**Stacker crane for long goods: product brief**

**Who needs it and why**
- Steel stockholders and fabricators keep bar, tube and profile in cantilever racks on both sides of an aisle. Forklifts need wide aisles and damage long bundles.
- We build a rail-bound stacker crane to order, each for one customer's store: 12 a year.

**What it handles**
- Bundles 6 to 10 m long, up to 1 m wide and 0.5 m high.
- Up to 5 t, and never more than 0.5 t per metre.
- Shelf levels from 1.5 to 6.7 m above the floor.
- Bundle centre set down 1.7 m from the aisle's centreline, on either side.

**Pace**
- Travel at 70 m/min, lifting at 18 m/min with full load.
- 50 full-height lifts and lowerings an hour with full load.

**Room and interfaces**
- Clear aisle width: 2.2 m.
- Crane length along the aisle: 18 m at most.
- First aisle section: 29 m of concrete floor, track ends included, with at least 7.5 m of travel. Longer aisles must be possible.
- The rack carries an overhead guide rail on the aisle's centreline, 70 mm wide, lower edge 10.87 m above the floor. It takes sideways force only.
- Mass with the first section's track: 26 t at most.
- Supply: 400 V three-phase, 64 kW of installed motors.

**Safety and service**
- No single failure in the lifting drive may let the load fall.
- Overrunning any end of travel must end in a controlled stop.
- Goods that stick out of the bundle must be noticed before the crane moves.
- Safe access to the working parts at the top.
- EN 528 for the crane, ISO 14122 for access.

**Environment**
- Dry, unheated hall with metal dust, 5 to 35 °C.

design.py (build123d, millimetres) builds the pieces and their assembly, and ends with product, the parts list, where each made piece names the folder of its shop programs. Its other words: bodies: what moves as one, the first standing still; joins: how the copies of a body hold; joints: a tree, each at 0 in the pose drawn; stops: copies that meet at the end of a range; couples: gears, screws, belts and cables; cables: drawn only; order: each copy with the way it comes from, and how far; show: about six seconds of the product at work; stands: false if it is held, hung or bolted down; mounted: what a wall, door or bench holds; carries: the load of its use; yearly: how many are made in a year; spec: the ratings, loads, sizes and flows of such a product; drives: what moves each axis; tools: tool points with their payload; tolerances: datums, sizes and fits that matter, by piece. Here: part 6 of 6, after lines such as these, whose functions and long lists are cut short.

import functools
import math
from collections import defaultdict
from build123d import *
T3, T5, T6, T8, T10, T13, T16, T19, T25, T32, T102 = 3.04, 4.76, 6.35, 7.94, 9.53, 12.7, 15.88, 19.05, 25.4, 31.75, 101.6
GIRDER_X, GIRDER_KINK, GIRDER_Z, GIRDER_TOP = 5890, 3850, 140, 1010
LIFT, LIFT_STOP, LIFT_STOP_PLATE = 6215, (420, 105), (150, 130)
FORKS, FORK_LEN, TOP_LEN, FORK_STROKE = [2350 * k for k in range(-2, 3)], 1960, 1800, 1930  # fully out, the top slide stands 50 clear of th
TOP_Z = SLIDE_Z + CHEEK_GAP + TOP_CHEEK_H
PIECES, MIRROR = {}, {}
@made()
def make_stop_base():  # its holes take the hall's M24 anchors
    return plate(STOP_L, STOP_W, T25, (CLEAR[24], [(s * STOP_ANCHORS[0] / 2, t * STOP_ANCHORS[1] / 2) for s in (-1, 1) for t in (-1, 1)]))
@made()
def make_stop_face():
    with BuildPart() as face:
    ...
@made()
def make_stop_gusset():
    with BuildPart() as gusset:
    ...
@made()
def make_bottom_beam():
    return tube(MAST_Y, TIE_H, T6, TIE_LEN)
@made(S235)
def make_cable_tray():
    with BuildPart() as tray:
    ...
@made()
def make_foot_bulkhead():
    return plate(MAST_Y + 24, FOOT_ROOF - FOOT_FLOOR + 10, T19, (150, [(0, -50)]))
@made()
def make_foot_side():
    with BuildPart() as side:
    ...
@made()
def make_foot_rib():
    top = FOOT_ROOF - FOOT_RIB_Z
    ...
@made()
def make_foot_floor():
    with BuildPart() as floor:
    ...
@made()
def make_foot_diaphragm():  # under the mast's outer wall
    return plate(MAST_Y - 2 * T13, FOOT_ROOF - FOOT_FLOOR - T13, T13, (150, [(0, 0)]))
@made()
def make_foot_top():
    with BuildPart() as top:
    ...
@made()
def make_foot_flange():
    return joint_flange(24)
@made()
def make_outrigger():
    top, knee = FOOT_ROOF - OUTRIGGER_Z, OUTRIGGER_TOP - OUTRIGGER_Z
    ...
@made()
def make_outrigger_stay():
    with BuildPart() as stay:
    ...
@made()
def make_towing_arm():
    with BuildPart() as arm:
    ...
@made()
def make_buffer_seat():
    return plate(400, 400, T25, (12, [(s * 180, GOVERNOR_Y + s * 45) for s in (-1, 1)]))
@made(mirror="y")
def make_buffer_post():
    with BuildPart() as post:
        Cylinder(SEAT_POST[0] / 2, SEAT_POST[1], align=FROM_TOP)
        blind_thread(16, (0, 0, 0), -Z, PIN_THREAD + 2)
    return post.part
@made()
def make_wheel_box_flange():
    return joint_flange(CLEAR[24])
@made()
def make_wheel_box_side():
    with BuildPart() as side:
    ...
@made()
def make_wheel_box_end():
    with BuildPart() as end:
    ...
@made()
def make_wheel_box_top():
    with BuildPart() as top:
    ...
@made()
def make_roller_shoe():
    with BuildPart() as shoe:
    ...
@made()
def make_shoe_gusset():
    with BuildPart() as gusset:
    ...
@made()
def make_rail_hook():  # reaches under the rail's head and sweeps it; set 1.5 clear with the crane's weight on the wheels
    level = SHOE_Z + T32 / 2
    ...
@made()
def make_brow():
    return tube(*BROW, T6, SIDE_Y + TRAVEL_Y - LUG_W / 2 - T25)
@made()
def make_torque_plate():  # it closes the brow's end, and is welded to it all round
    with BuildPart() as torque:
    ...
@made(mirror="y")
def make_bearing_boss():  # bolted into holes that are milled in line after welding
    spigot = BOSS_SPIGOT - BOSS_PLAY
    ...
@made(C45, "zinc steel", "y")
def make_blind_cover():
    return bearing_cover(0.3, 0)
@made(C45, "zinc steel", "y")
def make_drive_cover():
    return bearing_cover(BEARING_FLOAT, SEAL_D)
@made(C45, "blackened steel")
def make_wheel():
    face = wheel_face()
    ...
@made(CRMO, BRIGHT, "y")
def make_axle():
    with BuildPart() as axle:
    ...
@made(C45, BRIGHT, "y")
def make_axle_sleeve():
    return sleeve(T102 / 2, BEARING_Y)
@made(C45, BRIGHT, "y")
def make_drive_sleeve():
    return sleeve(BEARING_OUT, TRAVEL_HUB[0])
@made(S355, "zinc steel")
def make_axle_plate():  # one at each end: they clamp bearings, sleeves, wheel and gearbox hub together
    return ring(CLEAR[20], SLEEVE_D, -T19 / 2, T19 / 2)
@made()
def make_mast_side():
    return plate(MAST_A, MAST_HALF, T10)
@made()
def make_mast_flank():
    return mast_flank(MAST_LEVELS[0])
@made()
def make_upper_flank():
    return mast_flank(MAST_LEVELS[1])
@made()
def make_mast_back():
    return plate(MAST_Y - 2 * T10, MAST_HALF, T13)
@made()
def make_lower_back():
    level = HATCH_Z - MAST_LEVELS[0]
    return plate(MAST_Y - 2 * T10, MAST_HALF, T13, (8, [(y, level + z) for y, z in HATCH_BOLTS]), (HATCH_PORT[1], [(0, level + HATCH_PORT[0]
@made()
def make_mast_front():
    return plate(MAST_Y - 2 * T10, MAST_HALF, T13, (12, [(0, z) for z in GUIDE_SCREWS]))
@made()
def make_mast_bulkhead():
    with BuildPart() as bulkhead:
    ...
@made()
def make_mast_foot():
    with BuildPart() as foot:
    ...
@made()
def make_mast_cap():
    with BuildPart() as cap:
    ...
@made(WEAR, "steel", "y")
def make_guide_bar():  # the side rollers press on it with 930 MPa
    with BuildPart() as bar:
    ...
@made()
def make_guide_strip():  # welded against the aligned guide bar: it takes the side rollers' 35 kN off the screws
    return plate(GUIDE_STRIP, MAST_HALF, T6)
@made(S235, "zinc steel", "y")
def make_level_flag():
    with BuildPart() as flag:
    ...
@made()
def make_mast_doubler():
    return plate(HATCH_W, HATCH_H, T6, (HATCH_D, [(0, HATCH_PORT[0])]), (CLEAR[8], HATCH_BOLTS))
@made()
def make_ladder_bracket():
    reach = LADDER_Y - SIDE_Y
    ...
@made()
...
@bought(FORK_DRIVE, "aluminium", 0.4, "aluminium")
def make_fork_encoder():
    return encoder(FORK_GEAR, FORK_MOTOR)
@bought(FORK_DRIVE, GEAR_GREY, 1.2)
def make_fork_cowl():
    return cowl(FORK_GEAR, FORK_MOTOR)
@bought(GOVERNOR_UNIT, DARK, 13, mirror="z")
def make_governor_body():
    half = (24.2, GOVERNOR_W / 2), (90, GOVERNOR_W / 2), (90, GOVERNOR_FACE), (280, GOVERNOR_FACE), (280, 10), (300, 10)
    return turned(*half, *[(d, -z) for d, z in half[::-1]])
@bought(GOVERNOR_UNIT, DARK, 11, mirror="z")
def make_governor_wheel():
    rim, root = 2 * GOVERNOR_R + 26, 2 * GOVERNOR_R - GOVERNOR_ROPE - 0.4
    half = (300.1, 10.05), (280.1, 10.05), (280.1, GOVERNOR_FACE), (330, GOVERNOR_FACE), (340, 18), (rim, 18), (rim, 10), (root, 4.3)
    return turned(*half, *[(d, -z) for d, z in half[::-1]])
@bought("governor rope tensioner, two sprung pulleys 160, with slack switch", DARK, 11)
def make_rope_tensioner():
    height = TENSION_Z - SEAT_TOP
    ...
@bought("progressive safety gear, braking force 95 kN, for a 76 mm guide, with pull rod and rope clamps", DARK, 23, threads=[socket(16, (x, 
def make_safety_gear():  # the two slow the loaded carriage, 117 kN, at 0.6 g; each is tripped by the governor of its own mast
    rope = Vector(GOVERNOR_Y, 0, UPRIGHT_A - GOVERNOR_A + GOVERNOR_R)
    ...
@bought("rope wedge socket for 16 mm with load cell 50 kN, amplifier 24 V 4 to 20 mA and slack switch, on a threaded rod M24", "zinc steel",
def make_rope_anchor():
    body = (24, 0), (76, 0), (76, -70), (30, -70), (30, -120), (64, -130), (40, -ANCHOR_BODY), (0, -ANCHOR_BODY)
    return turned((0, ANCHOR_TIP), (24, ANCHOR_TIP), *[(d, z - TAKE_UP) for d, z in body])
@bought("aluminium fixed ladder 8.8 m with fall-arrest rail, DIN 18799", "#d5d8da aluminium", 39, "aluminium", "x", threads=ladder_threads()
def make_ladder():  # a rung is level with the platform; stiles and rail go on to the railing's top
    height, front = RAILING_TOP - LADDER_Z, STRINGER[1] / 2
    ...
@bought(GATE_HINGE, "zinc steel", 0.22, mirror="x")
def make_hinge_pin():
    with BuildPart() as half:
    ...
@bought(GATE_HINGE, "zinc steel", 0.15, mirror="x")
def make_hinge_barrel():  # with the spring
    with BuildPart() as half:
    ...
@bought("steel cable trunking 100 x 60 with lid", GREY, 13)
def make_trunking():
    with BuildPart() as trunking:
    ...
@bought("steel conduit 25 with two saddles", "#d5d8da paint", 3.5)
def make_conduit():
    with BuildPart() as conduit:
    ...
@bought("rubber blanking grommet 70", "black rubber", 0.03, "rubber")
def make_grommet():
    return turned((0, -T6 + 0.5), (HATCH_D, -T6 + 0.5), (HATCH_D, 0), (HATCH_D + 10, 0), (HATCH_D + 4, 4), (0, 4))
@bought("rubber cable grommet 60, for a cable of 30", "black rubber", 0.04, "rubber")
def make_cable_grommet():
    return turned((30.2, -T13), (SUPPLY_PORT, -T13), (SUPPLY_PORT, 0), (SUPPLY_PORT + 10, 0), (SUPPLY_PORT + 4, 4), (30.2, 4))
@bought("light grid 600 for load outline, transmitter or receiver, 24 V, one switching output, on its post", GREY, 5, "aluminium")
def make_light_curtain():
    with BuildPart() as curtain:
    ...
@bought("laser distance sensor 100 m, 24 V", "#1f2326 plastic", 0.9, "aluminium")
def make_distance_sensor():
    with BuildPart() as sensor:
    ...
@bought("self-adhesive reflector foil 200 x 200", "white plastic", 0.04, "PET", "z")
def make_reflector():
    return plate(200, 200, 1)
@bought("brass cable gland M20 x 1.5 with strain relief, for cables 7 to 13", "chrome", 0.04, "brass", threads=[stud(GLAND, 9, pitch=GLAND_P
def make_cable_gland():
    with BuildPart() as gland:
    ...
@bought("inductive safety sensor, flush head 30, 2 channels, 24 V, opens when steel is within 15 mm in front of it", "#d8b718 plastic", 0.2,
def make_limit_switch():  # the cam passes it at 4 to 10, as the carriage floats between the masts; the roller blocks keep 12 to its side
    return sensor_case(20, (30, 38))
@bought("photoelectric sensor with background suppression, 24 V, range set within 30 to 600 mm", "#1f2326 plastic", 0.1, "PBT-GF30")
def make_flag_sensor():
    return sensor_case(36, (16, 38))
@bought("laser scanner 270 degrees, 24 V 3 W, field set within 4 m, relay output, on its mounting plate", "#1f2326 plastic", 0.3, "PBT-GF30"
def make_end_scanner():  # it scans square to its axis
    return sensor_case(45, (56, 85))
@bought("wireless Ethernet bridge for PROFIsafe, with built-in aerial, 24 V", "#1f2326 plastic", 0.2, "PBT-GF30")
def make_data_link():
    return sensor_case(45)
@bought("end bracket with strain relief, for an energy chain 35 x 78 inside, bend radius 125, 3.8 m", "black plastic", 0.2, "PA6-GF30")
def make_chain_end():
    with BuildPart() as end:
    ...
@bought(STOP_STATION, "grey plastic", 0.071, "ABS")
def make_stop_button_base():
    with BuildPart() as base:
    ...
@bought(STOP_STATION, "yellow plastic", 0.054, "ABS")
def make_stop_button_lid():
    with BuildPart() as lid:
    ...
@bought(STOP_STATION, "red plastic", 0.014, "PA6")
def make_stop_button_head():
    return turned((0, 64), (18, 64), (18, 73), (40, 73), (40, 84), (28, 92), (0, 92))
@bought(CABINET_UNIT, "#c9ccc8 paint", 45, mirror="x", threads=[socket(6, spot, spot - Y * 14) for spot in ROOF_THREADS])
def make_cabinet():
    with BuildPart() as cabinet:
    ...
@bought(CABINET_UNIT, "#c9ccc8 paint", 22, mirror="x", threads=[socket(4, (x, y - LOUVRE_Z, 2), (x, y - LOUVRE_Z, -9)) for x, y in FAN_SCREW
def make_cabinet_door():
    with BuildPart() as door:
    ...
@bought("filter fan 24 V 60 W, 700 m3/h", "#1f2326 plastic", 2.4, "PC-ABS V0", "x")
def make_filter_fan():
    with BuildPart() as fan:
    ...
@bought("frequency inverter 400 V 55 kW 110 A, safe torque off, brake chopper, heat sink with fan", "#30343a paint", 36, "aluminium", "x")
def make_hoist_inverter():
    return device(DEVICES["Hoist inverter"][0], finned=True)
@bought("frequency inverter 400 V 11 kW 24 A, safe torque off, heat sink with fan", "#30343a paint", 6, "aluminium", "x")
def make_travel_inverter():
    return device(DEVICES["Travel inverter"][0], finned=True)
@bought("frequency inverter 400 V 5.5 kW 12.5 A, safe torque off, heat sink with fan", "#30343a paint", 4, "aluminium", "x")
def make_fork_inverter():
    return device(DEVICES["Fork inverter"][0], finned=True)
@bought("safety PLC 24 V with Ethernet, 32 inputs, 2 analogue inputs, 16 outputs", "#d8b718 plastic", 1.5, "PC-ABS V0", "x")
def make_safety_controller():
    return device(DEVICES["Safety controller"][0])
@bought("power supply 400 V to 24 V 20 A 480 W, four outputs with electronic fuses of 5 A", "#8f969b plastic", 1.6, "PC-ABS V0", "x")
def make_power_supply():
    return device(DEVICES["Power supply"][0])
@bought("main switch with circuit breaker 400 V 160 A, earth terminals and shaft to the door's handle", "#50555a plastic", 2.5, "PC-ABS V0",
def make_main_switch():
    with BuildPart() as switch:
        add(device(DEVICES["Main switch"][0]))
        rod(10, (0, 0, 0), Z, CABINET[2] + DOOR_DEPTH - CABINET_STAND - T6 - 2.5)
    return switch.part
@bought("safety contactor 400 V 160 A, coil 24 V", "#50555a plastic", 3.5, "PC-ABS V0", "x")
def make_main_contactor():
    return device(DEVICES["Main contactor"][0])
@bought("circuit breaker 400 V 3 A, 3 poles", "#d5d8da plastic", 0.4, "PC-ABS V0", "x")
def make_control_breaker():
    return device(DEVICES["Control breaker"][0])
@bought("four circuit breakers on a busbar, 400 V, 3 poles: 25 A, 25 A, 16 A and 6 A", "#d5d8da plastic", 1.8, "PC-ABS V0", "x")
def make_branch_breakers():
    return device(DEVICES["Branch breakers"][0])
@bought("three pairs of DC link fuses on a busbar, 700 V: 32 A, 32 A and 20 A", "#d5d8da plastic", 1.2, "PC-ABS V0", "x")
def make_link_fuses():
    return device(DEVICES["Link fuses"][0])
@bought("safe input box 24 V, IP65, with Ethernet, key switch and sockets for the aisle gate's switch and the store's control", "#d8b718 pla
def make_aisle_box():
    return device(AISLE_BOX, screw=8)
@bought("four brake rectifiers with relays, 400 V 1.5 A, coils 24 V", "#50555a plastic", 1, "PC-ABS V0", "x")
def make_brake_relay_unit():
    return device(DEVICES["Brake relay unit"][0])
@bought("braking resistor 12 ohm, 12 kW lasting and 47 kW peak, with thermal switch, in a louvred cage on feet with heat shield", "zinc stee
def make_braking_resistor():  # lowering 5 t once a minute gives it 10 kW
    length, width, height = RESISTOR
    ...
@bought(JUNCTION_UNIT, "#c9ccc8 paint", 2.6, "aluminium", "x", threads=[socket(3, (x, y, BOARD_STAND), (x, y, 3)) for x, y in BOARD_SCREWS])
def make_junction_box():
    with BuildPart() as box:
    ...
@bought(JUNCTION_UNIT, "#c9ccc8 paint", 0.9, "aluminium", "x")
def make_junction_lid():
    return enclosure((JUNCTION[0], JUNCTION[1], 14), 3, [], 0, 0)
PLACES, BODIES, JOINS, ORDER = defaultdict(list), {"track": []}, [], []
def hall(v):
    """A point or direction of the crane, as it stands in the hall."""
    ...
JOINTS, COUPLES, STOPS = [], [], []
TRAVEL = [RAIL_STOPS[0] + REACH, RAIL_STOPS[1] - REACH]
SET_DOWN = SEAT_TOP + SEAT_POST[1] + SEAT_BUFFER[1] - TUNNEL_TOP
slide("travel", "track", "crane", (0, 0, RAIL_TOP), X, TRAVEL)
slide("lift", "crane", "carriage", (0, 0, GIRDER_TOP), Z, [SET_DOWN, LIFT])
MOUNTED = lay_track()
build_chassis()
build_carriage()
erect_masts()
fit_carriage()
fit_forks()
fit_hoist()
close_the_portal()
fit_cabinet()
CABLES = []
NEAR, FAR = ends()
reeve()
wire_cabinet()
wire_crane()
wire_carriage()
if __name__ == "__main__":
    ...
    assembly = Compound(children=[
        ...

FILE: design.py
        *[place * make_screw(10, 16) for place in PLACES["Screw M10x16, thread lock"]],  # Screw M10x16, thread lock
        *[place * make_screw(12, 40) for place in PLACES["Screw M12x40, thread lock"]],  # Screw M12x40, thread lock
        *[place * make_screw(10, 150) for place in PLACES["Screw M10x150"]],  # Screw M10x150
        *[place * make_screw(10, 35) for place in PLACES["Screw M10x35, thread lock"]],  # Screw M10x35, thread lock
        *[place * make_bolt(12, 30) for place in PLACES["Bolt M12x30, thread lock"]],  # Bolt M12x30, thread lock
        *[place * make_set_screw(8, 6) for place in PLACES["Set screw M8x6, thread lock"]],  # Set screw M8x6, thread lock
        *[place * make_set_screw(8, 20) for place in PLACES["Set screw M8x20, thread lock"]],  # Set screw M8x20, thread lock
        *[place * make_bolt(16, 50) for place in PLACES["Bolt M16x50"]],  # Bolt M16x50
        *[place * make_bolt(20, 45) for place in PLACES["Bolt M20x45, thread lock"]],  # Bolt M20x45, thread lock
        *[place * make_bolt(20, 50) for place in PLACES["Bolt M20x50, thread lock"]],  # Bolt M20x50, thread lock
        *[place * make_set_screw(12, 12) for place in PLACES["Set screw M12x12, thread lock"]],  # Set screw M12x12, thread lock
        *[place * make_bolt(24, 100) for place in PLACES["Bolt M24x100, thread lock"]],  # Bolt M24x100, thread lock
        *[place * make_bolt(24, 120) for place in PLACES["Bolt M24x120, thread lock"]],  # Bolt M24x120, thread lock
        *[place * make_bolt(12, 130) for place in PLACES["Bolt M12x130, thread lock"]],  # Bolt M12x130, thread lock
        *[place * make_bolt(20, 55) for place in PLACES["Bolt M20x55"]],  # Bolt M20x55
        *[place * make_bolt(16, 35) for place in PLACES["Bolt M16x35, thread lock"]],  # Bolt M16x35, thread lock
        *[place * make_screw(6, 10) for place in PLACES["Screw M6x10, nylon patch"]],  # Screw M6x10, nylon patch
        *[place * make_bolt(12, 45) for place in PLACES["Bolt M12x45"]],  # Bolt M12x45
        *[place * make_screw(4, 16) for place in PLACES["Screw M4x16"]],  # Screw M4x16
    ])

product = {
    "name": "Double-mast stacker crane",
    "yearly": 12,
    "pieces": PIECES,
    "bodies": BODIES,
    "joins": JOINS,
    # The travel is that of the 25 m of rail drawn; a whole aisle is several times as long
    "joints": JOINTS,
    "stops": [
        {"joint": "travel", "at": TRAVEL[0], "between": ["Wheel box end-1", "Buffer-1"]},
        {"joint": "travel", "at": TRAVEL[1], "between": ["Wheel box end-2", "Buffer-2"]},
        {"joint": "lift", "at": SET_DOWN, "between": ["Tunnel roof-1", "Seat buffer-1"]},
        {"joint": "lift", "at": LIFT, "between": ["Roller block-2", "Buffer plunger-1"]},
        *STOPS],
    "couples": COUPLES,
    "drives": [
        {"joint": "travel", "by": ["Travel stator-1", "Travel rotor-1"], "rated": 10600, "peak": 17000, "speed": 1333, "brake": True},
        # 290 N m through 46 : 1 on a drum of 400, reeved 2 : 1
        {"joint": "lift", "by": ["Hoist stator-1", "Hoist rotor-1"], "rated": 124000, "peak": 186000, "speed": 333, "brake": True},
        # 26 N m through 16.5 : 1 on pinions of 72; the top slides run twice as fast
        {"joint": "forks", "by": ["Fork stator-1", "Fork rotor-1"], "rated": 11300, "peak": 17000, "speed": 333, "brake": True}],
    "tools": [{"on": f"Top slide plate-{k + 1}", "at": hall((x, 0, GIRDER_TOP + TOP_Z + T13)), "payload_kg": 1000} for k, x in enumerate(FORKS)],
    "carries": [{"on": [f"Top slide plate-{k + 1}" for k in range(len(FORKS))], "newtons": 49050}],
    "cables": CABLES,
    # On site the carriage rests on its buffers, 39 lower, and frame and masts are propped until the top rail holds them
    "order": ORDER,
    "show": [{"move": {"travel": 3000, "lift": 4000}, "seconds": 2}, {"move": {"forks": -FORK_STROKE / 2}, "seconds": 1}, {"move": {"lift": 4120}, "seconds": 0.4},
             {"move": {"forks": 0}, "seconds": 1}, {"move": {"travel": 0, "lift": 0}, "seconds": 2}, {"move": {"forks": FORK_STROKE / 2}, "seconds": 0.8}, {"move": {"forks": 0}, "seconds": 0.8}],
    # The crane stands upright only with the rack's top rail between its four top rollers; that rail belongs to the building and is left out
    "stands": False,
    "mounted": MOUNTED,
    "tolerances": {"together": [["Mast foot", "Foot top"], ["Drum plate", "Hoist beam end"]]},
    "spec": {"grams": 21000000, "volts": 400, "watts": 64000},
}
